Morning. We have an integrator fitting out one customer's site, a set of old culverts and side drains that people still walk and crawl through to inspect. They want a wheeled inspection crawler on a cable, with a camera and lamps that can be raised and lowered from the surface. Count on about 25 a year.

It goes in through a hatch 700 mm wide and 550 mm high and travels down in a cage 800 mm long. Keep it under 50 kg. Two people carry it, or it hangs from one hook with 450 N. In the culvert it straddles a silt ridge 130 mm high and 200 mm wide, runs at 0.2 m/s, and pulls 180 m of cable that drags with 180 N, up a slope of 1 in 20. The side drains are only 250 mm wide and 350 mm high. They want the same drives, electronics and camera in there, changed over on site by hand. The camera axis must go from 400 mm or lower to 450 mm or higher above the culvert floor, and see any point of the wall, back to 120° from straight ahead. The head must also carry 3 kg of their own sensors. Everything electrical is IP68 at 1 bar. If the power goes, the camera stays up and the crawler doesn't roll away, but we must still be able to haul it back dead with 600 N.

The reel is on site already: 8 mm cable, 120 V, at most 235 W at the crawler, an earth core, screened pairs for RS-485 and analogue video, and a thin spare pair. We have our own turning, milling and electronics bench, and the usual suppliers for sheet work, welding, castings, printing, rubber and plastic moulding, heat treatment, coatings and catalogue parts.

# The design

**1. Heavy enough to pull, light enough to carry**

At 42 kg the weight is 412 N. The cable takes 180 N, the slope 21 N and rolling about 21 N, so the tyres must push with 222 N. That needs a friction of 0.54, so all four tyres must drive: two would carry half the weight and need twice the friction. At a friction of 0.6, a crawler under about 37 kg would spin. The hull is therefore brass. It is rinsed after use, since C360 can slowly lose zinc in drain water.

With a lid and tail block of brass too, and 5 mm flanks on the hull, the pieces would add up to 45.4 kg. With 3 kg of sensors that pulls 475 N on a hook that takes 450 N. So the lid and tail block are anodised aluminium and the flanks are milled down to 3 mm, which saves 3.2 kg. The lid's joint on the brass is greased against corrosion.

**2. One tractor for two widths**

Large tyres on the axles of a narrow machine are the simplest answer. But the hull's underside lies 40 mm below its axles, so 260 mm tyres would leave only 90 mm of room for a 130 mm ridge.

Instead, a six-wheel tractor does the side drains alone and is clamped high in a four-wheel carriage for the culverts. The carriage is two chain cases joined by two 15.88 mm aluminium cross plates. Their arch leaves 155 mm in the middle.

To change over, peel open the hook-and-loop strap between tractor and carriage (a cable tie would need a cutter), pull off two clips, slide back two coupling sleeves, take out four star knobs and lift the tractor out.

**3. From two motors to four tyres**

- Each side has a 24 V, 40 W motor with an 81:1 planetary gearhead, a 15:30 bevel pair and a 12:24 chain stage, 324:1 in all. 4800 / 324 = 14.8 rpm, or 0.2 m/s on a 260 mm tyre.
- The motor gives 0.080 N m. 0.080 × 81 × 0.7 = 4.5 N m at the gearhead, and about 16 N m a side at the wheels. The pull is 2 × 16 / 0.13 = 246 N against 222 N.
- The carriage axles lie 114 mm below the tractor's and up to 342 mm from the input. Gears would need a row of idlers, so 06B chains do it. At the 20 N m peak a chain carries 20 / 0.0365 = 550 N.
- Each wheel shaft runs in two 6004 bearings, 18 mm apart. A 440 N bump acts 40 mm outside the outer one, which then sees 440 × 58 / 18 = 1.4 kN.
- In the hull, 05B chains link the six small wheels. Polyamide rails carry the lower runs, and guards keep the short chains off boards and leads.

**4. Hauled back dead, but not rolling away**

These two needs conflict. A spring-applied brake would hold, but would also lock a dead crawler in the pipe. An 8 N m tooth clutch behind each gearhead opens without current, and the spare pair feeds both clutches separately from the 120 V. They stay shut when the 120 V fails, and a switch at the surface opens them. If the surface unit itself lost its supply, they would open too, and on the way up a slope the cable trails below the crawler and can't hold it.

So a 12 V, 7 Ah lead battery in the surface unit takes over and sounds an alarm. The clutches draw 0.42 × 35 = 15 W at the surface, or 17 W through a converter of 85% efficiency. That gives 84 / 17 = 4.9 hours, and about 2.4 with an old, cold battery. Crawling out over 180 m at 0.1 m/s takes half an hour, and hauling the crawler back as long again.

With the clutches shut, gear drag and shorted motor windings hold the crawler. The 21 N slope load is 21 × 0.13 / 2 / 324 = 0.004 N m at each motor.

The 600 N haul acts 11 mm above the tow eye's seat. Its 13 mm collar turns that into 600 × 11 / 6.5 = 1.0 kN in the M6 thread.

**5. A lift that also carries the crawler**

A single arm would tip the camera by 66° over the stroke. A parallelogram with 210 mm arms keeps it level.

- Seven kilograms at the head, 3 kg of it payload, need 7 × 9.81 × 0.21 × cos 16° = 13.9 N m. The drive is rated at 15 N m, and two 100 N gas springs add about 5 N m at the bottom.
- A 10 W, 312:1 gearmotor turns a single-start worm on a 24-tooth bronze wheel. Its 4.8° lead locks at a friction above 0.084, so there is no brake to seal.
- Hoisting by the head with the lift down is the worst case: 450 × 0.21 × cos 15.5° = 91 N m, or 3.8 kN at the worm teeth. Shared by two 12 mm hexagons, it makes about 140 MPa in shear. The shaft is stainless 420 at 30 HRC and yields at 700 MPa in tension. Each front arm, 4.76 × 20 mm of stainless 304, bends under half the moment: 45,500 × 6 / (4.76 × 20²) = 143 MPa, against a yield of about 205. The gearbox's two front screws then pull on the lid with 91 / 0.066 / 2 = 690 N each, 24 mm from the lid's own screws. Over a width of 40 mm that is 690 × 24 × 6 / (40 × 6²) = 69 MPa, in aluminium that yields at 240.
- Screw heads stop the arms at 15.5° and 83°, outside the switches at 16° and 82°.

**6. Looking back along the wall**

The camera rolls without end through a 12-way slip ring and tilts ±135° in a fork. Two 1000:1 gearmotors drive it through spur pairs, rated at 0.7 N m for roll and 0.45 N m for tilt. The parts are close to balance, so seal drag is most of the load; it must be measured. Slip clutches let go at 1 and 0.65 N m, so a knock doesn't break a gearhead. A magnet on each clutch hub finds zero again after a slip.

**7. Ten metres of water**

- Shafts into the electrical rooms have pressure-type lip seals, and joints have cords or O-rings. The hull also holds dry gas.
- The hull's thinnest floor is 3 mm over an 89 mm span: 0.1 × 89² / (2 × 3²) = 44 MPa. Its flanks are as thin over 49 mm, which makes 13 MPa, and the lid's flat front is 6 mm thick over 89 mm, which makes 11 MPa.
- The chain cases hold no current. They are greased and splash-proof, with stainless chains and a drain screw. One bar on 0.117 m² is 11.7 kN, so five 12 mm posts hold each cover off its case.

**8. Cable, boards and leads**

An isolated converter makes 24 V. With everything at its limit it would give 8.9 A; 214 W at about 91% efficiency is 235 W in, and the clutches take 10 W more from the spare pair. So the controller keeps the lift motor, which may draw 0.78 A, off while the crawler drives: 8.1 × 24 / 0.91 = 214 W, or 224 W with the clutches. The cable plugs into a swivel on the tail, and a rope takes its pull to the tow eye. Two jumpers run to the head, one for the camera and one for the lamps. Leads from the lid have service loops and keyed plugs. The earth core ends on the tail block. The anodising is left off in the block's threads and under the screw heads of block and lid, so that the screws carry the earth on to the hull.

**Making 25 a year**

- *Milled:* hull, lid, tail block, chain cases, gearbox, saddle. Castings would need patterns and still need machined seats.
- *Turned:* shafts, hubs, carriers, lamp and camera bodies. Lift shaft, worm and seal sleeve are hardened and ground.
- *Laser-cut:* covers, side plates, rear arms, cross plates. Bearing and pivot holes are finished afterwards.
- *Nylon powder printed:* rails and guards, with no tool.
- *Moulded:* small tyres, 150 a year, in a plain two-plate mould.
- *Bought:* motors, clutches, bevels, worm wheel, chains, bearings, seals, pneumatic wheels, connectors, optics.

**Assembly and service**

1. Press bearings and seals into the axle cartridges and screw these into the hull.
2. Fit rails, chains with their sprockets, the motor cradle, guards and boards.
3. Build the lid with gearbox, lift motor and tail block; plug in, close, pressure-test and measure the earth from the tether socket to the hull.
4. Fit small wheels and base plates with the rear arms, then head, front arms, hoop and springs.
5. Build each chain case, tension and grease its chains, and close it.
6. Clamp the tractor in the cross plates, join couplings and cases, and fit the tyres.

Slotted tensioner bars take up chain wear. Drain the cases after wading.

**Check against the brief**

- *Hatch 700 × 550 mm:* met, 626 wide and 493 high with the lift down.
- *Cage 800 mm:* met, 712 with the camera at its worst tilt.
- *Under 50 kg:* to be weighed. The pieces add up to 42.2 kg, without leads and grease.
- *Carried by two:* met, at 42.2 / 2 = 21 kg each, with a handle on each chain case.
- *Hook, 450 N:* strong enough by calculation, but that is 45.9 kg, and the crawler is still to be weighed. With the sensors on, the pieces make 42.2 + 3 = 45.2 kg, which leaves 0.7 kg for leads, grease and the parts on the boards. If the scales say more than 42.9 kg without the sensors, these must come off first. With the lift down it hangs nose-up, so hoist with the lift raised. It is then 611 mm high, too much for the hatch, so it is carried through there with the lift down.
- *Silt ridge:* met, with 130 mm kept clear over a width of 230.
- *0.2 m/s:* met at rated motor speed.
- *Cable drag on the slope:* met for torque. Grip is to be tested; slime may defeat it. The tyres need a friction of 0.54, and slimy concrete often gives less. The hook leaves no room for ballast, so tyres with more bite, by studs or chains, have to be worked out.
- *Side drains 250 × 350 mm:* met, 204 wide and 297 high. Changeover is by hand. At about 22 kg and a friction of 0.6 the tractor alone grips with 130 N, so it can't draw the full length of cable there. How much it must draw is still to be asked of the buyer.
- *Camera height:* met, 361 to 511 mm.
- *View back to 120°:* missed. The camera tilts to 135°, but when it looks back, the lamps hide part of the wall above and the crawler itself part of it below. The lamps must move out of its sight and stay clear of the sensors' threads; where to has to be worked out. Is it enough for the buyer to see the part below from ahead, before the crawler covers it?
- *3 kg on the head:* met by the drive. The two M5 threads for the sensors lie under the lamps' cable glands, with 13 mm of room, so the lamps come out to reach them.
- *Camera stays up:* to be tested, since vibration can make a worm creep.
- *No rolling away:* to be tested with the 120 V off, since there is no friction brake. If the surface unit loses its supply as well, its battery keeps the clutches shut for at least 2.4 hours, against one hour to get everybody out and haul the crawler back. Missed if the cable's spare pair breaks: the clutches then open, so the manual lets nobody stay below the crawler as long as it is on a slope, driving or standing. The miss stays open: either the buyer agrees to that rule, or the clutches need a second supply on the crawler itself.
- *Hauling back at 600 N:* the eye holds; the drag of a dead crawler is to be tested.
- *120 V, 235 W:* met, with 224 W at the peak, clutches included, since the lift motor stays off while the crawler drives. With it on, the sum would be 245 W. The converter must reach an efficiency of 87%, which makes 8.1 × 24 / 0.87 + 10 = 233 W.
- *IP68 at 1 bar:* to be tested on hull, camera and lamps. The chain cases may take in water. At that depth their covers are estimated to close 0.45 of the 0.7 mm over the turning end washers.

**To do next**

The model that follows still has the lamps in the camera's sight; all four points hold up its release.

1. Weigh the crawler.
2. Move the lamps.
3. Ask the buyer about the view below, a broken spare pair and the cable in the side drains.
4. Work out tyres that grip on slime.

design.py (build123d, millimetres) builds the pieces and their assembly, and ends with product, the parts list, where each made piece names the folder of its shop programs. Part 1 of 5:

FILE: design.py
"""Tethered inspection crawler: a brass-hulled six-wheel tractor with camera lift, in a four-wheel large-pipe carriage.
X runs to the right, Y forward, Z up. Millimetres and degrees."""

import math
from collections import namedtuple
from functools import cache

from build123d import *


# ---------------------------------------------------------------- features that many pieces share
PITCH = {1.6: 0.35, 2: 0.4, 2.5: 0.45, 3: 0.5, 4: 0.7, 5: 0.8, 6: 1, 8: 1.25, 12: 1.5, 16: 1.5}
CLEAR = {1.6: 1.8, 2: 2.4, 3: 3.4, 4: 4.5, 5: 5.5, 6: 6.6, 8: 9}
SINK = {3: 6.72, 4: 8.96, 5: 11.2, 6: 13.44, 8: 17.92}  # ISO 10642 heads
X, Y, Z = (1, 0, 0), (0, 1, 0), (0, 0, 1)
NX, NY, NZ = (-1, 0, 0), (0, -1, 0), (0, 0, -1)
SIDES = (-1, 1)
LEAD_IN, RING_LEAD = 0.4, 0.6  # of a bore, and of one that an O-ring enters
PLATE, COVER_T, SHEET, THIN = 4.76, 3.42, 2.28, 1.52  # stock thicknesses
CORD, GROOVE_W, GROOVE_DEPTH, GROOVE_INSET = 2, 2.6, 1.55, 3  # static seals
RING_DEPTH, FINE_DEPTH = 1.15, 0.75  # the grooves of 1.5 mm and 1 mm O-rings
BEARING_GRIP, PIN_GRIP = 0.01, 0.02  # M7 seats of the outer rings; holes of dowel pins
SLOT_PLAY, SLOT_TRAVEL = 0.02, 0.4  # a plate on two dowels has a hole for the first and a slot for the second
HEX_AF, HEX_PLAY = 12, 0.06  # the drive hexagon of all axle ends

# kind: drill, ream, flat (flat-bottomed), seat (bored, with a lead-in), ring seat (with one of 30 degrees), sink (90 degrees), tap (blind), tap flat, tap through
Holes = namedtuple("Holes", "kind d depth into points pitch", defaults=[None])
# outside and inside: (diameter, up to z), from z = start; grooves and recesses: (diameter, from z, to z); threads: (diameter, pitch, from z, to z); leads: bores with a lead-in of 20 degrees
Turned = namedtuple("Turned", "outside inside grooves recesses threads edge start leads", defaults=[(), (), (), (), 0.5, 0, ()])
# a rectangle of key: width, length, middle along the shaft, shaft diameter, depth in the shaft, reach of the keyway in the hub (DIN 6885)
Keyseat = namedtuple("Keyseat", "w length z d depth reach")


def polar(r, angle):
    return r * math.cos(math.radians(angle)), r * math.sin(math.radians(angle))


def bolt_circle(d, z, count=4, first=45):
    return [(*polar(d / 2, first + k * 360 / count), z) for k in range(count)]


def mirrored(half):
    """A closed outline from its right half."""
    return [*half, *((-x, y) for x, y in reversed(half))]


def core_of(holes):
    """Tap drill and drilled depth."""
    pitch = holes.pitch or PITCH[holes.d]
    step = 20 if holes.d - pitch <= 3 else 10 if holes.d - pitch <= 13 else 2
    return round((holes.d - pitch) * step + 0.01) / step, holes.depth + 1.6 * pitch


def cut_holes(*patterns):
    """Cuts hole patterns into the part that is being built."""
    down = (Align.CENTER, Align.CENTER, Align.MIN)
    for holes in patterns:
        with Locations([Plane(point, z_dir=holes.into) for point in holes.points]):
            if holes.kind == "sink":
                Cone(holes.d / 2, 0.5, holes.d / 2 - 0.5, align=down, mode=Mode.SUBTRACT)
                continue
            Cylinder(holes.d / 2, holes.depth, align=down, mode=Mode.SUBTRACT)
            if holes.kind in ("tap", "tap flat"):
                core, depth = core_of(holes)
                Cylinder(core / 2, depth, align=down, mode=Mode.SUBTRACT)
            if holes.kind == "seat":
                Cone(holes.d / 2 + LEAD_IN, holes.d / 2 - 1, LEAD_IN + 1, align=down, mode=Mode.SUBTRACT)
            if holes.kind == "ring seat":
                Cone(holes.d / 2 + RING_LEAD, holes.d / 2 - 1, (RING_LEAD + 1) / math.tan(math.radians(30)), align=down, mode=Mode.SUBTRACT)


def countersunk(m, depth, into, points):
    return Holes("drill", CLEAR[m], depth, into, points), Holes("sink", SINK[m], 0, into, points)


def stepped(steps, start, edge, outward, leads=()):
    """One wall of a turned section as (r, z), its outside corners chamfered."""
    points, z0 = [], start
    for k, (d, z1) in enumerate(steps):
        for z, other, way in ((z0, k - 1, 1), (z1, k + 1, -1)):
            rise = (d - steps[other][0]) / 2 * outward if 0 <= other < len(steps) else math.inf
            size = min(RING_LEAD if d in leads else edge, rise * 0.6, (z1 - z0) * 0.3) if d and rise > 0.25 else 0
            run = size / math.tan(math.radians(20)) if d in leads else size
            points += [(d / 2 - outward * size, z), (d / 2, z + way * run)][::way] if size else [(d / 2, z)]
        z0 = z1
    return [p for k, p in enumerate(points) if not k or math.dist(p, points[k - 1]) > 1e-6]


def walls_of(t):
    return stepped(t.outside, t.start, t.edge, 1), stepped(t.inside or [(0, t.outside[-1][1])], t.start, t.edge, -1, t.leads)


def section_of(t):
    """The half section of a turned piece."""
    outside, inside = walls_of(t)
    with BuildSketch(Plane.XZ) as section:
        Polygon(*outside, *reversed(inside), align=None)
        for d, z0, z1 in t.grooves:
            with Locations((d / 2, z0)):
                Rectangle(50, z1 - z0, align=Align.MIN, mode=Mode.SUBTRACT)
        for d, z0, z1 in t.recesses:
            with Locations((0, z0)):
                Rectangle(d / 2, z1 - z0, align=Align.MIN, mode=Mode.SUBTRACT)
    return section.sketch


def outline_of(points, radius, plane=Plane.XY):
    """A polygon with all its corners rounded."""
    with BuildSketch(plane) as outline:
        Polygon(*points, align=None)
        if radius:
            fillet(outline.vertices(), radius)
    return outline.sketch


def box_points(x0, x1, y0, y1):
    return [(x0, y0), (x1, y0), (x1, y1), (x0, y1)]


def inset(points, by):
    """A counter-clockwise polygon, drawn in on all sides."""
    result = []
    for before, corner, after in zip(points[-1:] + points[:-1], points, points[1:] + points[:1]):
        a, b = (Vector(corner) - Vector(before)).normalized(), (Vector(after) - Vector(corner)).normalized()
        p = Vector(corner) + Vector(-a.Y - b.Y, a.X + b.X) * (by / (1 + a.dot(b)))
        result.append((p.X, p.Y))
    return result


def groove_of(path, plane=Plane.XY, width=GROOVE_W):
    """The plan of a cord seal's groove; path is (corners, radius) of its middle line."""
    middle = outline_of(*path)
    with BuildSketch(plane) as groove:
        offset(middle, width / 2)
        offset(middle, -width / 2, mode=Mode.SUBTRACT)
    return groove.sketch


def dowel_slot(d, dowels, plane=Plane.XY):
    """The slot for the second of two dowels; it points at the first."""
    (x0, y0), (x1, y1) = (p[:2] for p in dowels)
    with BuildSketch(plane) as slot:
        with Locations((x1, y1)):
            SlotCenterToCenter(SLOT_TRAVEL, d + SLOT_PLAY, rotation=math.degrees(math.atan2(y1 - y0, x1 - x0)))
    return slot.sketch


def hexagon_waste(z):
    """What the mill takes off a round shaft end to leave the drive hexagon."""
    with BuildSketch(Plane.XY.offset(z)) as waste:
        Circle(HEX_AF)
        RegularPolygon(HEX_AF / 2, 6, major_radius=False, mode=Mode.SUBTRACT)
    return waste.sketch


def hexagon_bore(play=HEX_PLAY):
    with BuildSketch() as bore:
        RegularPolygon((HEX_AF + play) / 2, 6, major_radius=False)
    return bore.sketch


def flat_bore(d, flat, z=0):
    """The section of a shaft with a flat toward +X."""
    with BuildSketch(Plane.XY.offset(z)) as bore:
        Circle(d / 2)
        split(bisect_by=Plane.YZ.offset(flat), keep=Keep.BOTTOM)
    return bore.sketch


def ring_groove(bore, d, plane):
    """The plan of an O-ring's groove in a face."""
    with BuildSketch(plane) as groove:
        Circle(d / 2)
        Circle(bore / 2, mode=Mode.SUBTRACT)
    return groove.sketch


def keyseat_of(key):
    """The floor of a keyseat on the +Y side of a shaft."""
    with BuildSketch(Plane((0, key.d / 2 - key.depth, key.z), x_dir=Z, z_dir=Y)) as seat:
        SlotOverall(key.length, key.w)
    return seat.sketch


def keyway_of(key):
    with BuildSketch() as way:
        Rectangle(key.w, key.reach, align=(Align.CENTER, Align.MIN))
    return way.sketch


def flank_of(module, teeth, backlash, helix=0, addendum=1):
    """Root, middle and tip of an involute flank as (radius, half the tooth's angle)."""
    pitch_r = module * teeth / 2 / math.cos(math.radians(helix))
    base = pitch_r * math.cos(math.radians(20))
    involute = lambda r: math.tan(a := math.acos(min(base / r, 1))) - a
    half = lambda r: math.degrees(math.pi / 2 / teeth - backlash / 2 / pitch_r + involute(pitch_r) - involute(r))
    root, tip = pitch_r - 1.25 * module, pitch_r + addendum * module
    low = max(root, base)
    return [(r, half(r)) for r in ([root] if root < base - 0.05 else []) + [low if root < base - 0.05 else root, (low + tip) / 2, tip]]


def gear_outline(module, teeth, backlash, helix=0, addendum=1):
    """Involute teeth, the first on +X."""
    flank = flank_of(module, teeth, backlash, helix, addendum)
    with BuildSketch() as outline:
        with BuildLine():
            for k in range(teeth):
                up, down, following = ([polar(r, (k + ahead) * 360 / teeth + way * a) for r, a in flank] for way, ahead in ((-1, 0), (1, 0), (-1, 1)))
                for side in (up, down):
                    ThreePointArc(*side[-3:])
                    if len(side) > 3:
                        Line(*side[:2])
                ThreePointArc(up[-1], polar(flank[-1][0], k * 360 / teeth), down[-1])
                Line(down[0], following[0])
        make_face()
    return outline.sketch


Chain = namedtuple("Chain", "pitch roller inner tooth plate_h pin_l")
CHAIN_06B = Chain(9.525, 6.35, 5.72, 5.3, 8.2, 13.5)  # ISO 606
CHAIN_05B = Chain(8, 5, 3, 2.8, 7.1, 8.6)  # ISO 606


def pitch_radius(chain, teeth):
    return chain.pitch / 2 / math.sin(math.pi / teeth)


def tip_diameter(chain, teeth):
    return round(2 * pitch_radius(chain, teeth) * math.cos(math.pi / teeth) + 0.6 * chain.pitch, 1)


def sprocket_outline(chain, teeth):
    """Roller seats, one on +Y, and flanks struck from the next seat; the blank cuts off the tips."""
    r, seat = pitch_radius(chain, teeth), round(chain.roller * 0.515, 2)
    chord, swing, step = r * math.cos(math.pi / teeth), chain.pitch - seat, 360 / teeth
    with BuildSketch() as outline:
        with BuildLine():
            for k in range(teeth):
                turn = 90 + (k + 0.5) * step
                at = lambda up, along, more=0: Vector(chord + up, along).rotate(Axis.Z, turn + more)
                flank = [(h, math.sqrt(swing**2 - h**2) - chain.pitch / 2) for h in (0, 0.2 * chain.pitch, 0.36 * chain.pitch)]
                for way in SIDES:
                    ThreePointArc(*(at(h, way * w) for h, w in flank))
                Line(at(flank[2][0], -flank[2][1]), at(*flank[2]))
                ThreePointArc(at(*flank[0]), polar(r - seat, turn + step / 2), at(0, -flank[0][1], step))
        make_face()
    return outline.sketch


# ---------------------------------------------------------------- main sizes
TYRE_D, TYRE_W, TREAD_BLOCKS = 260, 82, 40
AXLE_Z, WHEEL_X, WHEEL_Y = TYRE_D / 2, 272, 203
TRACTOR_Z, STUB_Y = 244, (-119.5, 104.5, 264.5)  # the tractor's three axles
INPUT_Y = STUB_Y[0]
DECK_Z, HULL_HALF = 276, 55  # the joint of hull and lid
LID_T = 6
LID_TOP = DECK_Z + LID_T
PIVOT_Z, REAR_PIVOT_Y, PIVOT_SPAN, ARM_L = 306, -8, 95, 210
FRONT_PIVOT_Y = REAR_PIVOT_Y + PIVOT_SPAN
LIFT_ANGLE, LIFT_LOW, LIFT_HIGH = 39, 15.5, 83
HEAD_Y, HEAD_Z = REAR_PIVOT_Y + polar(ARM_L, LIFT_ANGLE)[0], PIVOT_Z + polar(ARM_L, LIFT_ANGLE)[1]  # the head's rear pivot
CAMERA_D, CAMERA_Y, CAMERA_Z = 80, HEAD_Y + 1, HEAD_Z - 3  # rear end of the camera housing

# ---------------------------------------------------------------- chain cases; a case's X and Y are the crawler's Y and Z, from the axle line
CASE_HALF, CASE_TOP, CASE_BOTTOM, CASE_BEVEL, CASE_R = 275, 145, -71, 40, 3
CASE_X, CASE_DEPTH, CASE_EDGE = 177, 45, 1
CASE_WALL, CASE_FLOOR, CASE_CORNER = 6, 3, 7
CASE_OUT, COVER_X = CASE_X + CASE_DEPTH, CASE_X - COVER_T
CASE_POINTS = mirrored([(CASE_HALF - CASE_BEVEL, CASE_BOTTOM), (CASE_HALF, CASE_BOTTOM + CASE_BEVEL), (CASE_HALF, CASE_TOP)])
CASE_SEAL = (inset(CASE_POINTS, GROOVE_INSET), 6)
SPONGE, SPONGE_DEPTH = 2.5, 1.7  # a soft cord, which does not bow the cover between its screws
COVER_INSET, COVER_BOSS = 10, 7
COVER_SCREWS = [*((s * (CASE_HALF - COVER_INSET), v) for s in SIDES for v in (CASE_TOP - COVER_INSET, -20)), (0, CASE_TOP - COVER_INSET), (0, CASE_BOTTOM + COVER_INSET)]
WHEEL_AT, INPUT_AT = [(s * WHEEL_Y, 0) for s in SIDES], (INPUT_Y, TRACTOR_Z - AXLE_Z)
HANDLE_Y, HANDLE_PITCH, HANDLE_PAD, CASE_MIDDLE = -18, 140, 13.5, 20
CROSS_Y, CROSS_BOLT_Z, PILLAR_R = (-45, 186), ((120, 150), (189, 209)), 8
CROSS_BOLTS = [(y, z - AXLE_Z) for y, pair in zip(CROSS_Y, CROSS_BOLT_Z) for z in pair]
CASE_POST_D, CASE_POSTS = 12, [(-160, 25), (-150, 80), (-70, 90), (45, 45), (135, 15)]  # within the chains' loops; under water they hold the cover and the floor apart
CARRIER_X, CARRIER_BORE, CARRIER_PCD, CARRIER_PAD, CARRIER_PAD_Z = 208, 50, 62, 76, 35
INPUT_PAD, INPUT_PAD_Z, BOSS_BORE, BOSS_PCD, PLUG_BORE = 42, 30.2, 38, 44, 22
INPUT_TEETH, WHEEL_TEETH, CHAIN_GAP, SPACER_L = 12, 24, CHAIN_06B.pin_l + 1, 6
WHEEL_SPROCKET_L = CHAIN_GAP + CHAIN_06B.tooth
WHEEL_SPROCKET_X = CARRIER_X - SPACER_L - WHEEL_SPROCKET_L
CHAIN_X = [WHEEL_SPROCKET_X + CHAIN_06B.tooth / 2 + k * CHAIN_GAP for k in (0, 1)]
SIGHT_AT = (-130, 56)  # a plug over the rear chain's lower run
DOWEL_D, DOWEL_L, DOWEL_HOLE = 4, 10, 6.6
COVER_DOWELS = [(HANDLE_Y + s * HANDLE_PITCH / 2, CASE_TOP - 8.7) for s in SIDES]  # they hold the input's two bearings in line
DRAIN_Y = -100
# A tensioner's roller presses a chain's lower run outward. Its bar slides on a pillar, and takes up 2% of wear.
TENSIONER_D, TENSIONER_L, TENSIONER_Z = 24, 13, (CARRIER_PAD_Z - CHAIN_GAP, CARRIER_PAD_Z)
BAR_W, BAR_SCREWS, BAR_TRAVEL, BAR_PILLAR, ROLLER_PIN_L = 15, (18, 34), 40, 14, 10


def beside_chain(wheel, along, push):
    """The middle of the roller that pushes a chain's lower run out of line, and the angle of its push."""
    small, large = (pitch_radius(CHAIN_06B, n) for n in (INPUT_TEETH, WHEEL_TEETH))
    line, hand = Vector(wheel) - Vector(INPUT_AT), math.copysign(1, INPUT_AT[0] - wheel[0])
    angle = math.degrees(math.atan2(line.Y, line.X) + hand * math.asin((large - small) / line.length))
    run, out = Vector(polar(1, angle)), Vector(polar(1, angle + hand * 90))
    middle = Vector(INPUT_AT) + run * along + out * (small + push - (CHAIN_06B.plate_h + TENSIONER_D) / 2)
    return tuple(middle)[:2], angle + hand * 90


TENSIONERS = [beside_chain(WHEEL_AT[0], 75, 7), beside_chain(WHEEL_AT[1], 222, 10)]  # with new chains


def behind_roller(k, by):
    middle, angle = TENSIONERS[k]
    return tuple(Vector(middle) - Vector(polar(by, angle)))[:2]


def case_holes(hand):
    """The holes of the right (1) or left (-1) case."""
    at = lambda points, z: [(hand * u, v, z) for u, v in points]
    top = lambda us: [(hand * u, CASE_TOP, CASE_MIDDLE) for u in us]
    ports = top([-CASE_HALF + COVER_INSET, 0, CASE_HALF - COVER_INSET])
    carriers = [(u + du, v + dv) for u, v in WHEEL_AT for du, dv, _ in bolt_circle(CARRIER_PCD, 0)]
    return {
        "cover": Holes("tap", 5, 10, Z, at(COVER_SCREWS, 0)),
        "cover rings": Holes("flat", 8.7, RING_DEPTH, Z, at(COVER_SCREWS, 0)),
        "cross rings": Holes("flat", 12.7, RING_DEPTH, Z, at(CROSS_BOLTS, 0)),
        "carrier bores": Holes("seat", CARRIER_BORE, CASE_DEPTH - CARRIER_PAD_Z, NZ, at(WHEEL_AT, CASE_DEPTH)),
        "carriers": Holes("tap flat", 5, 7.3, NZ, at(carriers, CASE_DEPTH)),
        "input bearing": Holes("seat", 32 - BEARING_GRIP, 9, Z, at([INPUT_AT], INPUT_PAD_Z)),
        "plug": Holes("seat", PLUG_BORE, CASE_DEPTH - INPUT_PAD_Z - 9, NZ, at([INPUT_AT], CASE_DEPTH)),
        **{f"tensioner {k}": Holes("tap flat", 5, 7.8, Z, at([behind_roller(k, by) for by in BAR_SCREWS], z)) for k, z in enumerate(TENSIONER_Z)},
        "dowels": Holes("ream", DOWEL_D - PIN_GRIP, DOWEL_HOLE, Z, at(COVER_DOWELS, 0)),
        "dowel rings": Holes("flat", DOWEL_D + 2.6, FINE_DEPTH, Z, at(COVER_DOWELS, 0)),
        "drain": Holes("tap through", 8, CASE_WALL, Y, [(hand * DRAIN_Y, CASE_BOTTOM, CASE_MIDDLE)]),
        **dict(zip(("cross bolts", "cross sinks"), countersunk(8, CASE_DEPTH, NZ, at(CROSS_BOLTS, CASE_DEPTH)))),
        "handle": Holes("tap flat", 6, 9.5, NY, top(HANDLE_Y + s * HANDLE_PITCH / 2 for s in SIDES)),
        "grease ways": Holes("drill", 3.3, COVER_INSET + COVER_BOSS + 3, NY, ports),
        "grease ports": Holes("tap", 4, 9, NY, ports),
        "grease sinks": Holes("sink", SINK[4], 0, NY, ports),
    }


@cache
def case_pocket(level):
    """The right case's pocket: down to the rear pillar (0), the input pad (1), the carrier pads and the front pillar (2) and the floor (3).."""
    wall = inset(CASE_POINTS, CASE_WALL)
    reach = lambda p, edge: math.copysign(2 * COVER_INSET, p) if abs(abs(p) - abs(edge)) == COVER_INSET else 0
    with BuildSketch() as pocket:
        Polygon(*wall, align=None)
        for u, v in COVER_SCREWS:
            du, dv = reach(u, CASE_HALF), reach(v, CASE_TOP if v > 0 else CASE_BOTTOM)
            with Locations((u + du / 2, v + dv / 2)):
                RectangleRounded(2 * COVER_BOSS + 0.2 + abs(du), 2 * COVER_BOSS + 0.2 + abs(dv), COVER_BOSS, mode=Mode.SUBTRACT)
        with Locations([(HANDLE_Y + s * HANDLE_PITCH / 2, CASE_TOP + 4) for s in SIDES]):
            Circle(HANDLE_PAD + 4, mode=Mode.SUBTRACT)
        for y, (low, high) in zip(CROSS_Y, CROSS_BOLT_Z):
            with Locations((y, (low + high) / 2 - AXLE_Z)):
                SlotCenterToCenter(high - low, 2 * PILLAR_R, rotation=90, mode=Mode.SUBTRACT)
        with Locations(CASE_POSTS):
            Circle(CASE_POST_D / 2, mode=Mode.SUBTRACT)
        for k in range((level + 1) // 2):
            with Locations(behind_roller(k, sum(BAR_SCREWS) / 2)):
                SlotCenterToCenter(BAR_SCREWS[1] - BAR_SCREWS[0], BAR_PILLAR, rotation=TENSIONERS[k][1], mode=Mode.SUBTRACT)
        if level >= 2:
            with Locations((INPUT_AT[0], INPUT_AT[1] + INPUT_PAD / 2)):
                SlotCenterToCenter(INPUT_PAD, INPUT_PAD, rotation=90, mode=Mode.SUBTRACT)
            with Locations((INPUT_AT[0] + INPUT_PAD / 2, CASE_TOP)):
                Rectangle(INPUT_PAD / 2, 2 * HANDLE_PAD, mode=Mode.SUBTRACT)
        if level >= 3:
            with Locations(WHEEL_AT):
                Circle(CARRIER_PAD / 2, mode=Mode.SUBTRACT)
        offset(amount=-CASE_CORNER)
        offset(amount=CASE_CORNER)
    return pocket.sketch


CASE_LEVELS = (TENSIONER_Z[0], INPUT_PAD_Z, CARRIER_PAD_Z, CASE_DEPTH - CASE_FLOOR)


@cache
def make_right_case():
    with BuildPart() as case:
        extrude(outline_of(CASE_POINTS, CASE_R), CASE_DEPTH)
        chamfer(case.faces().sort_by(Axis.Z)[-1].edges(), CASE_EDGE)
        for level, depth in enumerate(CASE_LEVELS):
            extrude(case_pocket(level), depth, dir=Z, mode=Mode.SUBTRACT)
        extrude(groove_of(CASE_SEAL), SPONGE_DEPTH, dir=Z, mode=Mode.SUBTRACT)
        cut_holes(*case_holes(1).values())
    return case.part


def make_left_case():
    with BuildPart() as case:
        add(make_right_case())
        mirror(about=Plane.YZ, mode=Mode.REPLACE)
    return case.part


def through(kind, d, points, t=PLATE):
    """Holes through a plate that lies on z = 0."""
    return Holes(kind, d, t, NZ, [(*p[:2], t) for p in points])


COVER_HOLES = {
    "screws": through("drill", CLEAR[5], COVER_SCREWS, COVER_T),
    "cross bolts": through("drill", CLEAR[8], CROSS_BOLTS, COVER_T),
    "plugs": through("ream", PLUG_BORE, [*WHEEL_AT, SIGHT_AT], COVER_T),
    "dowel": through("ream", DOWEL_D, COVER_DOWELS[:1], COVER_T),
    "boss": through("seat", BOSS_BORE, [INPUT_AT], COVER_T),
    "boss, other face": Holes("sink", BOSS_BORE + 2 * LEAD_IN, 0, Z, [(*INPUT_AT, 0)]),
    "boss screws": through("tap through", 3, [(INPUT_AT[0] + u, INPUT_AT[1] + v) for u, v, _ in bolt_circle(BOSS_PCD, 0)], COVER_T),
}


def make_case_cover():
    with BuildPart() as cover:
        extrude(outline_of(CASE_POINTS, CASE_R), COVER_T)
        cut_holes(*COVER_HOLES.values())
        extrude(dowel_slot(DOWEL_D, COVER_DOWELS), COVER_T, dir=Z, mode=Mode.SUBTRACT)
    return cover.part


PLUG = Turned([(PLUG_BORE + 0.07, 3), (PLUG_BORE + 2, 4)], [(PLUG_BORE - 4, 2), (0, 4)], edge=0.3)


def make_case_plug():
    with BuildPart() as plug:
        revolve(section_of(PLUG), Axis.Z)
    return plug.part


TENSIONER = Turned([(TENSIONER_D, TENSIONER_L)], [(8.1, ROLLER_PIN_L - 0.2), (14, TENSIONER_L)])
BAR_HOLE = through("tap through", 6, [(0, 0)])


def make_tensioner():
    with BuildPart() as roller:
        revolve(section_of(TENSIONER), Axis.Z)
    return roller.part


def bar_outline():
    reach = BAR_SCREWS[1] + BAR_TRAVEL
    with BuildSketch() as outline:
        with Locations((-reach / 2, 0)):
            SlotCenterToCenter(reach, BAR_W)
        with Locations((-(reach + BAR_SCREWS[0]) / 2, 0)):
            SlotCenterToCenter(reach - BAR_SCREWS[0], CLEAR[5], mode=Mode.SUBTRACT)
    return outline.sketch


def make_tensioner_bar():
    with BuildPart() as bar:
        extrude(bar_outline(), PLATE, dir=Z)
        cut_holes(BAR_HOLE)
    return bar.part


# wheel stations
CARRIER_FLANGE_Z, CARRIER_FLANGE, WHEEL_SEAL_Z = CASE_OUT - CARRIER_X, 6, 33
CARRIER = Turned([(CARRIER_BORE - 0.04, CARRIER_FLANGE_Z), (74, CARRIER_FLANGE_Z + CARRIER_FLANGE), (50, 41)], [(42 - BEARING_GRIP, 12), (36, 12 + SPACER_L), (42 - BEARING_GRIP, 41)], [(CARRIER_BORE - 3.1, 8, 8 + GROOVE_W)])
CARRIER_HOLES = Holes("drill", CLEAR[5], CARRIER_FLANGE, NZ, bolt_circle(CARRIER_PCD, CARRIER_FLANGE_Z + CARRIER_FLANGE))
SHAFT_X, HUB_X, HUB_L, RIM_T, RIM_PCD, RIM_BORE = WHEEL_SPROCKET_X + 0.4, 250, 30, 1.5, 62, 32
SHAFT_L = HUB_X + HUB_L - 0.4 - SHAFT_X
WHEEL_SHAFT = Turned([(19.98, CARRIER_X - 1 - SHAFT_X), (20, CARRIER_X + 24 + SPACER_L - SHAFT_X), (25, HUB_X - SHAFT_X), (19.98, SHAFT_L)])
WHEEL_KEYS = [Keyseat(6, 14, z, 20, 3.5, 12.8) for z in (9.5, SHAFT_L - 14)]
WHEEL_SHAFT_HOLES = [Holes("tap", 6, 13, Z, [(0, 0, 0)]), Holes("tap", 8, 16, NZ, [(0, 0, SHAFT_L)])]
HUB_FACE = WHEEL_X - RIM_T - HUB_X
HUB = Turned([(34, HUB_FACE - 8), (76, HUB_FACE), (RIM_BORE - 0.2, HUB_L)], [(20, HUB_L)])  # 20 H7
HUB_HOLES = Holes("tap through", 6, 8, NZ, bolt_circle(RIM_PCD, HUB_FACE))
WHEEL_SPROCKET = Turned([(tip_diameter(CHAIN_06B, WHEEL_TEETH), CHAIN_06B.tooth), (32, WHEEL_SPROCKET_L)], [(20, WHEEL_SPROCKET_L)])
WHEEL_SPROCKET_HOLES = Holes("drill", 11, CHAIN_06B.tooth, Z, bolt_circle(48, 0, 6, 0))
WHEEL_SPACER = Turned([(26, SPACER_L)], [(20.1, SPACER_L)])
END_WASHER_T = 4.5
END_WASHER = Turned([(26, END_WASHER_T)])
END_WASHER_HOLES = countersunk(6, END_WASHER_T, NZ, [(0, 0, END_WASHER_T)])


def make_wheel_carrier():
    with BuildPart() as carrier:
        revolve(section_of(CARRIER), Axis.Z)
        cut_holes(CARRIER_HOLES)
    return carrier.part


def make_wheel_shaft():
    with BuildPart() as shaft:
        revolve(section_of(WHEEL_SHAFT), Axis.Z)
        for key in WHEEL_KEYS:
            extrude(keyseat_of(key), key.w, mode=Mode.SUBTRACT)
        cut_holes(*WHEEL_SHAFT_HOLES)
    return shaft.part


def make_wheel_hub():
    with BuildPart() as hub:
        revolve(section_of(HUB), Axis.Z)
        extrude(keyway_of(WHEEL_KEYS[1]), HUB_L, mode=Mode.SUBTRACT)
        cut_holes(HUB_HOLES)
    return hub.part


def make_wheel_sprocket():
    with BuildPart() as sprocket:
        revolve(section_of(WHEEL_SPROCKET), Axis.Z)
        extrude(sprocket_outline(CHAIN_06B, WHEEL_TEETH), WHEEL_SPROCKET_L, dir=Z, mode=Mode.INTERSECT)
        extrude(keyway_of(WHEEL_KEYS[0]), WHEEL_SPROCKET_L, mode=Mode.SUBTRACT)
        cut_holes(WHEEL_SPROCKET_HOLES)
    return sprocket.part


def make_wheel_spacer():
    with BuildPart() as spacer:
        revolve(section_of(WHEEL_SPACER), Axis.Z)
    return spacer.part


def make_end_washer():
    with BuildPart() as washer:
        revolve(section_of(END_WASHER), Axis.Z)
        cut_holes(*END_WASHER_HOLES)
    return washer.part


# The coupling from the tractor's rear axle, and the input shaft. With its clip pulled off, the sleeve slides back and frees the tractor
SLEEVE_X, SLEEVE_L, SLINGER_X, SLINGER_L, BOSS_X, INPUT_X = 87, 31, 138, 12, 152, 104
INPUT_BEARING_X = (166, CASE_X + INPUT_PAD_Z)
INPUT_COLLAR_X = INPUT_BEARING_X[0] + 9
INPUT_SPROCKET_X = INPUT_COLLAR_X + 3
INPUT_SPROCKET_L, INPUT_L = INPUT_BEARING_X[1] - INPUT_SPROCKET_X, INPUT_BEARING_X[1] + 8.6 - INPUT_X
INPUT_HEX_L, COUPLING_PLAY = SLINGER_X - 0.3 - INPUT_X, 0.3  # with this play the sleeve floats between the two shafts
INPUT_SHAFT = Turned([(14.98, INPUT_COLLAR_X - INPUT_X), (18, INPUT_SPROCKET_X - INPUT_X), (15, INPUT_L)])
INPUT_KEY = Keyseat(5, 20, INPUT_SPROCKET_X + INPUT_SPROCKET_L / 2 - INPUT_X, 15, 3, 9.8)
INPUT_SHAFT_HOLE = Holes("tap", 5, 11, NZ, [(0, 0, INPUT_L)])
INPUT_ROWS = [(x - CHAIN_06B.tooth / 2 - INPUT_SPROCKET_X, x + CHAIN_06B.tooth / 2 - INPUT_SPROCKET_X) for x in CHAIN_X]
INPUT_SPROCKET = Turned([(23, INPUT_ROWS[0][0]), (tip_diameter(CHAIN_06B, INPUT_TEETH), INPUT_ROWS[1][1]), (23, INPUT_SPROCKET_L)], [(15.02, INPUT_SPROCKET_L)], [(25, INPUT_ROWS[0][1], INPUT_ROWS[1][0])])
BOSS_FACE, BOSS_FLANGE, INPUT_SEAL_X = COVER_X - BOSS_X, 6, 158
BOSS_L = BOSS_FACE + COVER_T
BOSS = Turned([(31, BOSS_FACE - BOSS_FLANGE - 3), (35, BOSS_FACE - BOSS_FLANGE), (53, BOSS_FACE), (BOSS_BORE - 0.06, BOSS_L)], [(17, INPUT_SEAL_X - BOSS_X), (26, INPUT_BEARING_X[0] - BOSS_X), (32 - BEARING_GRIP, BOSS_L)],
              [(BOSS_BORE - 2 * RING_DEPTH, BOSS_FACE + 0.5, BOSS_FACE + 2.5)], edge=0.3)
BOSS_HOLES = countersunk(3, BOSS_FLANGE, Z, bolt_circle(BOSS_PCD, BOSS_FACE - BOSS_FLANGE))
SLINGER_D = 42
SLINGER = Turned([(SLINGER_D, SLINGER_L)], [(15.1, SLINGER_L)], edge=1.5)
SLINGER_HOLE = Holes("tap through", 4, SLINGER_D / 2 - 6, Y, [(0, -SLINGER_D / 2, SLINGER_L / 2)])
CORE_D, CORE_FLANGE = 20, 2
CORE = Turned([(CORE_D, SLEEVE_L - CORE_FLANGE), (28, SLEEVE_L)], [(HEX_AF, SLEEVE_L)], edge=0.8)
SLEEVE = Turned([(35, SLEEVE_L - CORE_FLANGE)], [(CORE_D - 0.08, SLEEVE_L - CORE_FLANGE)], edge=0.8)
CLIP_X, CLIP_D, CLIP_BORE, CLIP_MOUTH = SLEEVE_X + SLEEVE_L + 0.3, 22, 14.1, HEX_AF - 0.8
CLIP_L = INPUT_X + INPUT_HEX_L - 0.1 - CLIP_X


def make_input_shaft():
    with BuildPart() as shaft:
        revolve(section_of(INPUT_SHAFT), Axis.Z)
        extrude(hexagon_waste(0), INPUT_HEX_L, mode=Mode.SUBTRACT)
        extrude(keyseat_of(INPUT_KEY), INPUT_KEY.w, mode=Mode.SUBTRACT)
        cut_holes(INPUT_SHAFT_HOLE)
    return shaft.part


def make_input_sprocket():
    with BuildPart() as sprocket:
        revolve(section_of(INPUT_SPROCKET), Axis.Z)
        extrude(sprocket_outline(CHAIN_06B, INPUT_TEETH), INPUT_SPROCKET_L, dir=Z, mode=Mode.INTERSECT)
        extrude(keyway_of(INPUT_KEY), INPUT_SPROCKET_L, mode=Mode.SUBTRACT)
    return sprocket.part


def make_input_boss():
    with BuildPart() as boss:
        revolve(section_of(BOSS), Axis.Z)
        cut_holes(*BOSS_HOLES)
    return boss.part


def make_slinger():
    with BuildPart() as slinger:
        revolve(section_of(SLINGER), Axis.Z)
        cut_holes(SLINGER_HOLE)
    return slinger.part


def make_coupling_sleeve():
    with BuildPart() as sleeve:
        revolve(section_of(SLEEVE), Axis.Z)
    return sleeve.part


def make_coupling_core():
    with BuildPart() as core:
        revolve(section_of(CORE), Axis.Z)
        extrude(hexagon_bore(COUPLING_PLAY), SLEEVE_L, mode=Mode.SUBTRACT)
    return core.part


def clip_outline():
    with BuildSketch() as outline:
        Circle(CLIP_D / 2)
        Circle(CLIP_BORE / 2, mode=Mode.SUBTRACT)
        Rectangle(CLIP_D, CLIP_MOUTH, align=(Align.MIN, Align.CENTER), mode=Mode.SUBTRACT)
        fillet(outline.vertices().group_by(Axis.X)[-1], 1.2)
    return outline.sketch


def make_coupling_clip():
    with BuildPart() as clip:
        extrude(clip_outline(), CLIP_L, dir=Z)
    return clip.part


# cross plates: X is the crawler's, Y its Z above the hull's underside
HULL_DEPTH = 72
KEEL_Z = DECK_Z - HULL_DEPTH
CROSS_T, EAR_IN, EAR_OUT, EAR_TOP, CROSS_ARCH, CLAMP_Z, CROSS_R, NOTCH_R = 15.88, HULL_HALF + 0.3, 92, (36, 44), -49, (226, 237), 7, 4
CROSS_ENDS = [[(102, CROSS_ARCH), (128, -99), (COVER_X, -99), (COVER_X, -36), (128, -36), (EAR_OUT, 0)],
              [(80, CROSS_ARCH), (110, -25), (COVER_X, -25), (COVER_X, 15), (150, 15), (138, 2), (EAR_OUT, 2)]]  # the front one
CROSS_WINDOW = (130, 22)


def cross_outline(k):
    with BuildSketch() as outline:
        Polygon(*mirrored([*CROSS_ENDS[k], (EAR_OUT, EAR_TOP[k]), (EAR_IN, EAR_TOP[k]), (EAR_IN, 0)]), align=None)
        fillet([v for v in outline.vertices() if EAR_IN + 1 < abs(v.X) < COVER_X - 1], CROSS_R)
        fillet([v for v in outline.vertices() if abs(abs(v.X) - EAR_IN) < 0.1], NOTCH_R)
        with Locations((0, CROSS_ARCH / 2)):
            SlotOverall(*CROSS_WINDOW, mode=Mode.SUBTRACT)
    return outline.sketch


def cross_holes(k):
    holes = []
    for s in SIDES:
        into, ear = (-s, 0, 0), [(s * EAR_OUT, CLAMP_Z[k] - KEEL_Z, CROSS_T / 2)]
        holes += [Holes("tap", 8, 19, into, [(s * COVER_X, z - KEEL_Z, CROSS_T / 2) for z in CROSS_BOLT_Z[k]]),
                  Holes("flat", CLEAR[8], 18, into, ear), Holes("tap through", 8, EAR_OUT - EAR_IN, into, ear)]
    return holes


def cross_plate(k):
    with BuildPart() as plate:
        extrude(cross_outline(k), CROSS_T, dir=Z)
        cut_holes(*cross_holes(k))
    return plate.part


def make_rear_cross_plate():
    return cross_plate(0)


def make_front_cross_plate():
    return cross_plate(1)


# ---------------------------------------------------------------- tractor; hull and lid have their origin on the deck
TAIL_Y, LID_REAR, NOSE_Y, HULL_BEVEL, STERN_R = -192, -160, 304, 5, 0.5
HULL_PROFILE = [(LID_REAR, -HULL_DEPTH), (NOSE_Y - 6, -HULL_DEPTH), (NOSE_Y, 6 - HULL_DEPTH), (NOSE_Y, 0), (LID_REAR, 0), (TAIL_Y, -10), (TAIL_Y, -26)]
BAY_HALF, BAY_REAR, BAY_FRONT, BAY_R, BAY_DEPTH, PAD_DEPTH = 44.5, -149, 292, 10, 69, 63
BAY = box_points(-BAY_HALF, BAY_HALF, BAY_REAR, BAY_FRONT)
# the floor's pads under the cradle, its tongue, the chain rails, the converter and the boards
PADS = [box_points(-half, half, *ends) for half, *ends in ((HULL_HALF, -96, -76), (8, -111, -90), (HULL_HALF, 80, 93), (19, 90, 205), (22, 259, NOSE_Y))]
RECESS_DEPTH, RECESS_R = 7.5, 7
RECESSES = [box_points(*ends, -62, -13) for ends in ((-90, -58), (-32, 76), (134, 172), (206, 236))]  # in the flanks
HULL_SEAL = (inset(BAY, -2.3), BAY_R + 2.3)
LID_SCREW_X, LID_SCREW_END = 51, 6.8
LID_SCREWS = [*((s * LID_SCREW_X, y) for s in SIDES for y in (-146, -30, 8, 45, 151, 186, 224, 284)), *((s * 24, y) for s in SIDES for y in (BAY_REAR - LID_SCREW_END, BAY_FRONT + LID_SCREW_END))]
STUB_LEVEL, CARTRIDGE_BORE, CARTRIDGE_PCD = TRACTOR_Z - DECK_Z, 34, 42
BASE_SCREW_Y, BASE_SCREW_Z = (-45, 196), 264
BAIL_D, BAIL_HALF, BAIL_Z, BAIL_IN, BAIL_OUT, BAIL_R, BAIL_SCREW_Y = 6, 30, -19, 22, 18, 9, -180
EYE_Y, TAIL_SEAT, TAIL_SLOT_END, STERN_HOLE_Z = -176, -8, -163, -13
TAIL_SLOTS = [(0, EYE_Y, 14), *((s * BAIL_HALF, BAIL_SCREW_Y, 8) for s in SIDES)]  # round the eye and the bail's screws: x, y and width
CRADLE_SCREWS, CRADLE_DOWELS = [(-30, -90), (0, -97.5), (30, -90)], [(0, -89), (0, -106)]  # the dowels set the bevel gears' mesh
BOARD_HALF, POWER_Y, DRIVE_Y, BOARD_INSET, BOARD_T = 20, (90, 162), (172, 268), 4, 1.6
BOARD_SCREWS = [(s * (BOARD_HALF - BOARD_INSET), y) for s in SIDES for y in (DRIVE_Y[0] + BOARD_INSET, DRIVE_Y[1] - BOARD_INSET)]
CONVERTER_Y, CONVERTER_SIZE, CONVERTER_STANDOFF = 131, (36.8, 57.9, 12.7), 1.5  # a DOSA quarter brick
CONVERTER_SCREWS = [(s * 13.1, CONVERTER_Y + t * 23.6) for t in SIDES for s in SIDES]
# It lies on its baseplate, pins up, and so has both plus pins on the right. Each pin's place and hole
PIN_ROWS, PIN_PITCH, PIN_HOLE, POWER_PIN_HOLE = 50.8, 3.81, 1.4, 1.9
CONVERTER_PINS = {name: ((k * PIN_PITCH, CONVERTER_Y + row * PIN_ROWS / 2), POWER_PIN_HOLE if name.endswith("Vout") else PIN_HOLE)
                  for name, k, row in (("+Vin", 2, -1), ("On/off", 0, -1), ("-Vin", -2, -1), ("-Vout", -2, 1), ("-Sense", -1, 1), ("Trim", 0, 1), ("+Sense", 1, 1), ("+Vout", 2, 1))}
RAIL_X, RAIL_Y = 39.25, (-82, 87)  # the screws of the long chains' rails
GUARD_Y, GUARD_SCREW = sum(STUB_Y[1:]) / 2, (17, 100)
NOSE_LAMP_X, NOSE_LAMP_Z, NOSE_SOCKET_Z = 15, -52, -26


def hull_side_holes(s):
    into, at = (-s, 0, 0), lambda points: [(s * HULL_HALF, y, z) for y, z in points]
    return {
        "cartridges": Holes("seat", CARTRIDGE_BORE, HULL_HALF - BAY_HALF, into, at((y, STUB_LEVEL) for y in STUB_Y)),
        "cartridge screws": Holes("tap flat", 3, 6.5, into, at((y + u, STUB_LEVEL + v) for y in STUB_Y for u, v, _ in bolt_circle(CARTRIDGE_PCD, 0))),
        "base plate": Holes("tap flat", 5, 7.5, into, at((y, BASE_SCREW_Z - DECK_Z) for y in BASE_SCREW_Y)),
        "clamp": Holes("flat", 6, 4, into, at((y, z - DECK_Z) for y, z in zip(CROSS_Y, CLAMP_Z))),
    }


HULL_HOLES = {
    "lid": Holes("tap", 4, 7.5, NZ, [(*p, 0) for p in LID_SCREWS]),
    "cradle": Holes("tap flat", 4, 6.1, NZ, [(*p, -PAD_DEPTH) for p in CRADLE_SCREWS]),
    "dowels": Holes("ream", DOWEL_D - PIN_GRIP, 5, NZ, [(*p, -PAD_DEPTH) for p in CRADLE_DOWELS]),
    "boards": Holes("tap", 3, 6, NZ, [(*p, -PAD_DEPTH) for p in BOARD_SCREWS]),
    "converter": Holes("tap flat", 3, 6.5, NZ, [(*p, -PAD_DEPTH) for p in CONVERTER_SCREWS]),
    "rails": Holes("tap", 3, 6, NZ, [(s * RAIL_X, y, -PAD_DEPTH) for s in SIDES for y in RAIL_Y]),
    "guards": Holes("tap", 3, 6, NZ, [(s * GUARD_SCREW[0], GUARD_Y + t * GUARD_SCREW[1], -PAD_DEPTH) for s in SIDES for t in SIDES]),
    "eye": Holes("tap", 6, 12, NZ, [(0, EYE_Y, TAIL_SEAT)]),
    "bail": Holes("drill", CLEAR[BAIL_D], BAIL_IN, Y, [(s * BAIL_HALF, TAIL_Y, BAIL_Z) for s in SIDES]),
    "bail screws": Holes("drill", 3.2, TAIL_SEAT - BAIL_Z, NZ, [(s * BAIL_HALF, BAIL_SCREW_Y, TAIL_SEAT) for s in SIDES]),  # they pass through the bail's legs
    "bail threads": Holes("tap", 3, 10, NZ, [(s * BAIL_HALF, BAIL_SCREW_Y, BAIL_Z) for s in SIDES]),
    "stern": Holes("tap", 3, 5, Y, [(s * BAIL_HALF, TAIL_Y, STERN_HOLE_Z) for s in SIDES]),
    "nose lamps": Holes("tap through", 12, NOSE_Y - BAY_FRONT, NY, [(s * NOSE_LAMP_X, NOSE_Y, NOSE_LAMP_Z) for s in SIDES]),
    "nose socket": Holes("tap through", 16, NOSE_Y - BAY_FRONT, NY, [(0, NOSE_Y, NOSE_SOCKET_Z)]),
}


def hull_wells():
    """The bay's floor between its pads."""
    with BuildSketch() as wells:
        Polygon(*BAY, align=None)
        for pad in PADS:
            Polygon(*pad, align=None, mode=Mode.SUBTRACT)
        offset(amount=-BAY_R)
        offset(amount=BAY_R)
    return wells.sketch


def tail_slot(x, y, width):
    with BuildSketch() as slot:
        with Locations((x, (y - width / 2 + TAIL_SLOT_END) / 2)):
            SlotOverall(TAIL_SLOT_END - y + width / 2, width, rotation=90)
    return slot.sketch


def hull_side(points=HULL_PROFILE):
    """The hull's profile, with the stern's two edges broken."""
    with BuildSketch(Plane.YZ) as side:
        Polygon(*points, align=None)
        fillet(side.vertices().group_by(Axis.X)[0], STERN_R)
    return side.sketch


def make_hull():
    with BuildPart() as hull:
        extrude(hull_side(), HULL_HALF, both=True)
        with BuildSketch(Plane.XZ):
            Polygon(*mirrored([(HULL_HALF - HULL_BEVEL, -HULL_DEPTH), (HULL_HALF, HULL_BEVEL - HULL_DEPTH), (HULL_HALF, 0)]), align=None)
        extrude(amount=NOSE_Y + 1, both=True, mode=Mode.INTERSECT)
        extrude(outline_of(BAY, BAY_R), PAD_DEPTH, dir=NZ, mode=Mode.SUBTRACT)
        extrude(hull_wells(), BAY_DEPTH, dir=NZ, mode=Mode.SUBTRACT)
        for slot in TAIL_SLOTS:
            extrude(tail_slot(*slot), -TAIL_SEAT, dir=NZ, mode=Mode.SUBTRACT)
        for s in SIDES:
            for recess in RECESSES:
                extrude(outline_of(recess, RECESS_R, Plane.YZ.offset(s * HULL_HALF)), RECESS_DEPTH, dir=(-s, 0, 0), mode=Mode.SUBTRACT)
        extrude(groove_of(HULL_SEAL), GROOVE_DEPTH, dir=NZ, mode=Mode.SUBTRACT)
        cut_holes(*HULL_HOLES.values(), *(holes for s in SIDES for holes in hull_side_holes(s).values()))
    return hull.part


WORM_MODULE, WORM_PD, LIFT_TEETH, WORM_BACKLASH = 2, 24, 24, 0.15
WORM_ANGLE = math.degrees(math.asin(WORM_MODULE / WORM_PD))
WORM_LEAD, LIFT_WHEEL_PD = (n * WORM_MODULE / math.cos(math.radians(WORM_ANGLE)) for n in (math.pi, LIFT_TEETH))
WORM_OFFSET = (WORM_PD + LIFT_WHEEL_PD) / 2
WORM_Y = FRONT_PIVOT_Y + WORM_OFFSET
LID_PLAN = box_points(-HULL_HALF, HULL_HALF, LID_REAR, NOSE_Y)
DOME_HALF, DOME_FOOT, DOME_TOP, DOMES = 46, 10, 35, ((-50, 50), (146, 250))
DOME_STEPS, DOME_ENDS, DOME_CORNER = ((42, 11), (37, 17.5), (30, 23), (22, 27.5), (12, 30.5)), (4, 8), 7  # half width and height of the hollow
BLOCK_REAR, BLOCK_STEP, BLOCK_FRONT, CHEEK_X = -137, -100, -52, 22
WIRE_WAY, WIRE_ROOM = (box_points(left, 18, -94, -59) for left in (-44, -46.5))  # in the lid and in the tail block
BLOCK_SCREWS = [*((x, BLOCK_REAR + 10) for x in (-45.5 + 17, 34)), (34, -66), (26, -90)]
GEARBOX_SCREWS, GEARBOX_DOWELS = [(s * 38, y) for s in SIDES for y in (-22, 44)], [(s * 38, 24) for s in SIDES]
LIFT_WINDOW = box_points(-23, 23, FRONT_PIVOT_Y - 22, FRONT_PIVOT_Y + 15)
LIFT_MOTOR_SCREWS, MOTOR_PILOT, SONDE_Y = [(s * 14, t * 12) for s in SIDES for t in SIDES], 16, 276
NOSE_SCREWS = [(s * 22, 17) for s in SIDES]
LID_DOWELS = [(x, FRONT_PIVOT_Y + y, 0) for x, y in GEARBOX_DOWELS]

LID_HOLES = {
    "screws": through("drill", CLEAR[4], LID_SCREWS, LID_T),
    "block": Holes("drill", CLEAR[4], LID_T, Z, [(*p, 0) for p in BLOCK_SCREWS]),
    "gearbox": Holes("drill", CLEAR[4], LID_T, Z, [(x, FRONT_PIVOT_Y + y, 0) for x, y in GEARBOX_SCREWS]),
    "dowel": Holes("ream", DOWEL_D, LID_T, Z, LID_DOWELS[:1]),
    "worm": Holes("seat", MOTOR_PILOT, LID_T, Z, [(0, WORM_Y, 0)]),  # it holds the worm's lower bush and the motor's pilot in line
    "motor": Holes("tap through", 4, LID_T, Z, [(x, WORM_Y + y, 0) for x, y in LIFT_MOTOR_SCREWS]),
    "sonde": Holes("drill", 8.2, LID_T, Z, [(0, SONDE_Y, 0)]),
    "nose plate": Holes("tap flat", 3, 5.5, NY, [(x, DOMES[1][1], z) for x, z in NOSE_SCREWS]),
}


def dome_section(plane, foot, proud=0):
    with BuildSketch(plane) as section:
        with BuildLine():
            arch = ThreePointArc((-DOME_HALF, DOME_FOOT + proud), (0, DOME_TOP + proud), (DOME_HALF, DOME_FOOT + proud))
            Polyline(arch @ 1, (DOME_HALF, foot), (-DOME_HALF, foot), arch @ 0)
        make_face()
    return section.sketch


def dome_hollows():
    """Plan and height of each step of the rooms under the domes."""
    return [(outline_of(box_points(-half, half, y0 + DOME_ENDS[0], y1 - DOME_ENDS[k]), DOME_CORNER), height) for k, (y0, y1) in enumerate(DOMES) for half, height in DOME_STEPS]


def make_lid():
    with BuildPart() as lid:
        extrude(outline_of(LID_PLAN, 3), LID_T)
        for y0, y1 in DOMES:
            extrude(dome_section(Plane.XZ.offset(-y0), LID_T), y1 - y0, dir=Y)
        for plan, height in dome_hollows():
            extrude(plan, height, mode=Mode.SUBTRACT)
        for window in (WIRE_WAY, LIFT_WINDOW):
            extrude(outline_of(window, DOME_CORNER), LID_T, mode=Mode.SUBTRACT)
        cut_holes(*LID_HOLES.values())
        extrude(dowel_slot(DOWEL_D, LID_DOWELS), LID_T, dir=Z, mode=Mode.SUBTRACT)
    return lid.part


NOSE_PLATE_HOLES = through("drill", CLEAR[3], NOSE_SCREWS)


def nose_plate_outline():
    return dome_section(Plane.XY, LID_T + 0.3, 3)


def make_nose_plate():
    with BuildPart() as plate:
        extrude(nose_plate_outline(), PLATE, dir=Z)
        cut_holes(NOSE_PLATE_HOLES)
    return plate.part


# tail block and tether swivel; the block's origin is on the lid
SWIVEL_Y, SWIVEL_Z, SWIVEL_ANGLE, BARREL_D = -119, 16, 54, 30
CHEEK_TOP, BLOCK_TOP, BLOCK_RIDGE, BLOCK_EAVE, BLOCK_CORNER = 28, 40, 21, 13, 5
BLOCK_PLAN = mirrored([(HULL_HALF, BLOCK_FRONT), (HULL_HALF, BLOCK_REAR), (CHEEK_X, BLOCK_REAR), (CHEEK_X, BLOCK_STEP)])[::-1]
BLOCK_SECTION = [(-HULL_HALF, 0), (HULL_HALF, 0), (HULL_HALF, BLOCK_EAVE), (BLOCK_RIDGE, BLOCK_TOP), (-BLOCK_RIDGE, BLOCK_TOP), (CHEEK_TOP - BLOCK_TOP - BLOCK_RIDGE, CHEEK_TOP), (-HULL_HALF, CHEEK_TOP)]
BLOCK_SEAL = (inset(BLOCK_PLAN, GROOVE_INSET - 0.6), 3)
BLOCK_ROOM, VALVE_X, TRUNNION_D, TRUNNION_SCREW_X = 20, -38, 12, 51
TRUNNION_STEPS = [(TRUNNION_D, CHEEK_X, 32), (14, 32, 47.5), (16, 47.5, HULL_HALF)]  # bore, from x, to x: no ring is squeezed as it passes a cross hole
GLANDS, GLAND_SEAT = [(-40, -65.5), (-40, -87.5)], 24
ROOF_RECESS, ROOF_RECESS_DEPTH, ROOF_SCREW = (box_points(-15, 15, -93, -66), 3.5), 1, (40, -82, 21)
ROOF_BEVEL, CHEEK_SCREWS, CHEEK_SEAT = 2, [(s * 30, -128) for s in SIDES], 2.5
EARTH_SCREW = (10, -86, BLOCK_ROOM)
BLOCK_HOLES = {
    "lid": Holes("tap", 4, 8, Z, [(*p, 0) for p in BLOCK_SCREWS]),
    "earth": Holes("tap", 4, 7, Z, [EARTH_SCREW]),
    "gland seats": Holes("flat", GLAND_SEAT, BLOCK_TOP - CHEEK_TOP, NZ, [(*p, BLOCK_TOP) for p in GLANDS]),
    "glands": Holes("tap through", 12, CHEEK_TOP - BLOCK_ROOM, NZ, [(*p, CHEEK_TOP) for p in GLANDS]),
    "roof seat": Holes("flat", 9, BLOCK_TOP - ROOF_SCREW[2], NZ, [(*ROOF_SCREW[:2], BLOCK_TOP)]),
    "roof screw": Holes("tap", 4, 7, NZ, [ROOF_SCREW]),
    "cheek seats": Holes("flat", 9, CHEEK_SEAT, NZ, [(*p, CHEEK_TOP) for p in CHEEK_SCREWS]),
    "cheek screws": Holes("tap", 4, 7.2, NZ, [(*p, CHEEK_TOP - CHEEK_SEAT) for p in CHEEK_SCREWS]),
    "wire way": Holes("drill", 6.8, WIRE_ROOM[0][1] + DOME_CORNER - BLOCK_REAR, Y, [(VALVE_X, BLOCK_REAR, SWIVEL_Z)]),
    "valve": Holes("tap", 8, 8, Y, [(VALVE_X, BLOCK_REAR, SWIVEL_Z)]),
    "set screws": Holes("tap through", 4, CHEEK_TOP - SWIVEL_Z - 7, NZ, [(s * TRUNNION_SCREW_X, SWIVEL_Y, CHEEK_TOP) for s in SIDES]),
}


def trunnion_bores(s):
    return [Holes("ring seat", d, outer - inner, (-s, 0, 0), [(s * outer, SWIVEL_Y, SWIVEL_Z)]) for d, inner, outer in reversed(TRUNNION_STEPS)]


def block_outline():
    with BuildSketch() as outline:
        Polygon(*BLOCK_PLAN, align=None)
        fillet([v for v in outline.vertices() if abs(v.Y - BLOCK_STEP) < 0.1], BLOCK_CORNER)
    return outline.sketch


def block_section():
    with BuildSketch(Plane.XZ.offset(-BLOCK_STEP)) as section:
        Polygon(*BLOCK_SECTION, align=None)
        fillet([v for v in section.vertices() if math.dist((v.X, v.Y), BLOCK_SECTION[-2]) < 0.1], DOME_CORNER)
    return section.sketch


def make_tail_block():
    with BuildPart() as block:
        extrude(block_outline(), CHEEK_TOP, dir=Z)
        extrude(block_section(), BLOCK_FRONT - BLOCK_STEP, dir=Y)
        with BuildSketch(Plane.XZ.offset(-BLOCK_STEP)):
            Polygon(*BLOCK_SECTION[2:4], (HULL_HALF, BLOCK_TOP), align=None)
        extrude(amount=BLOCK_FRONT - BLOCK_STEP, dir=Y, mode=Mode.SUBTRACT)
        chamfer(block.edges().filter_by(Axis.X).group_by(Axis.Z)[-1], ROOF_BEVEL)
        extrude(outline_of(WIRE_ROOM, DOME_CORNER), BLOCK_ROOM, mode=Mode.SUBTRACT)
        extrude(outline_of(*ROOF_RECESS, Plane.XY.offset(BLOCK_TOP)), ROOF_RECESS_DEPTH, dir=NZ, mode=Mode.SUBTRACT)
        extrude(groove_of(BLOCK_SEAL), GROOVE_DEPTH, dir=Z, mode=Mode.SUBTRACT)
        cut_holes(*BLOCK_HOLES.values(), *(holes for s in SIDES for holes in trunnion_bores(s)))
    return block.part
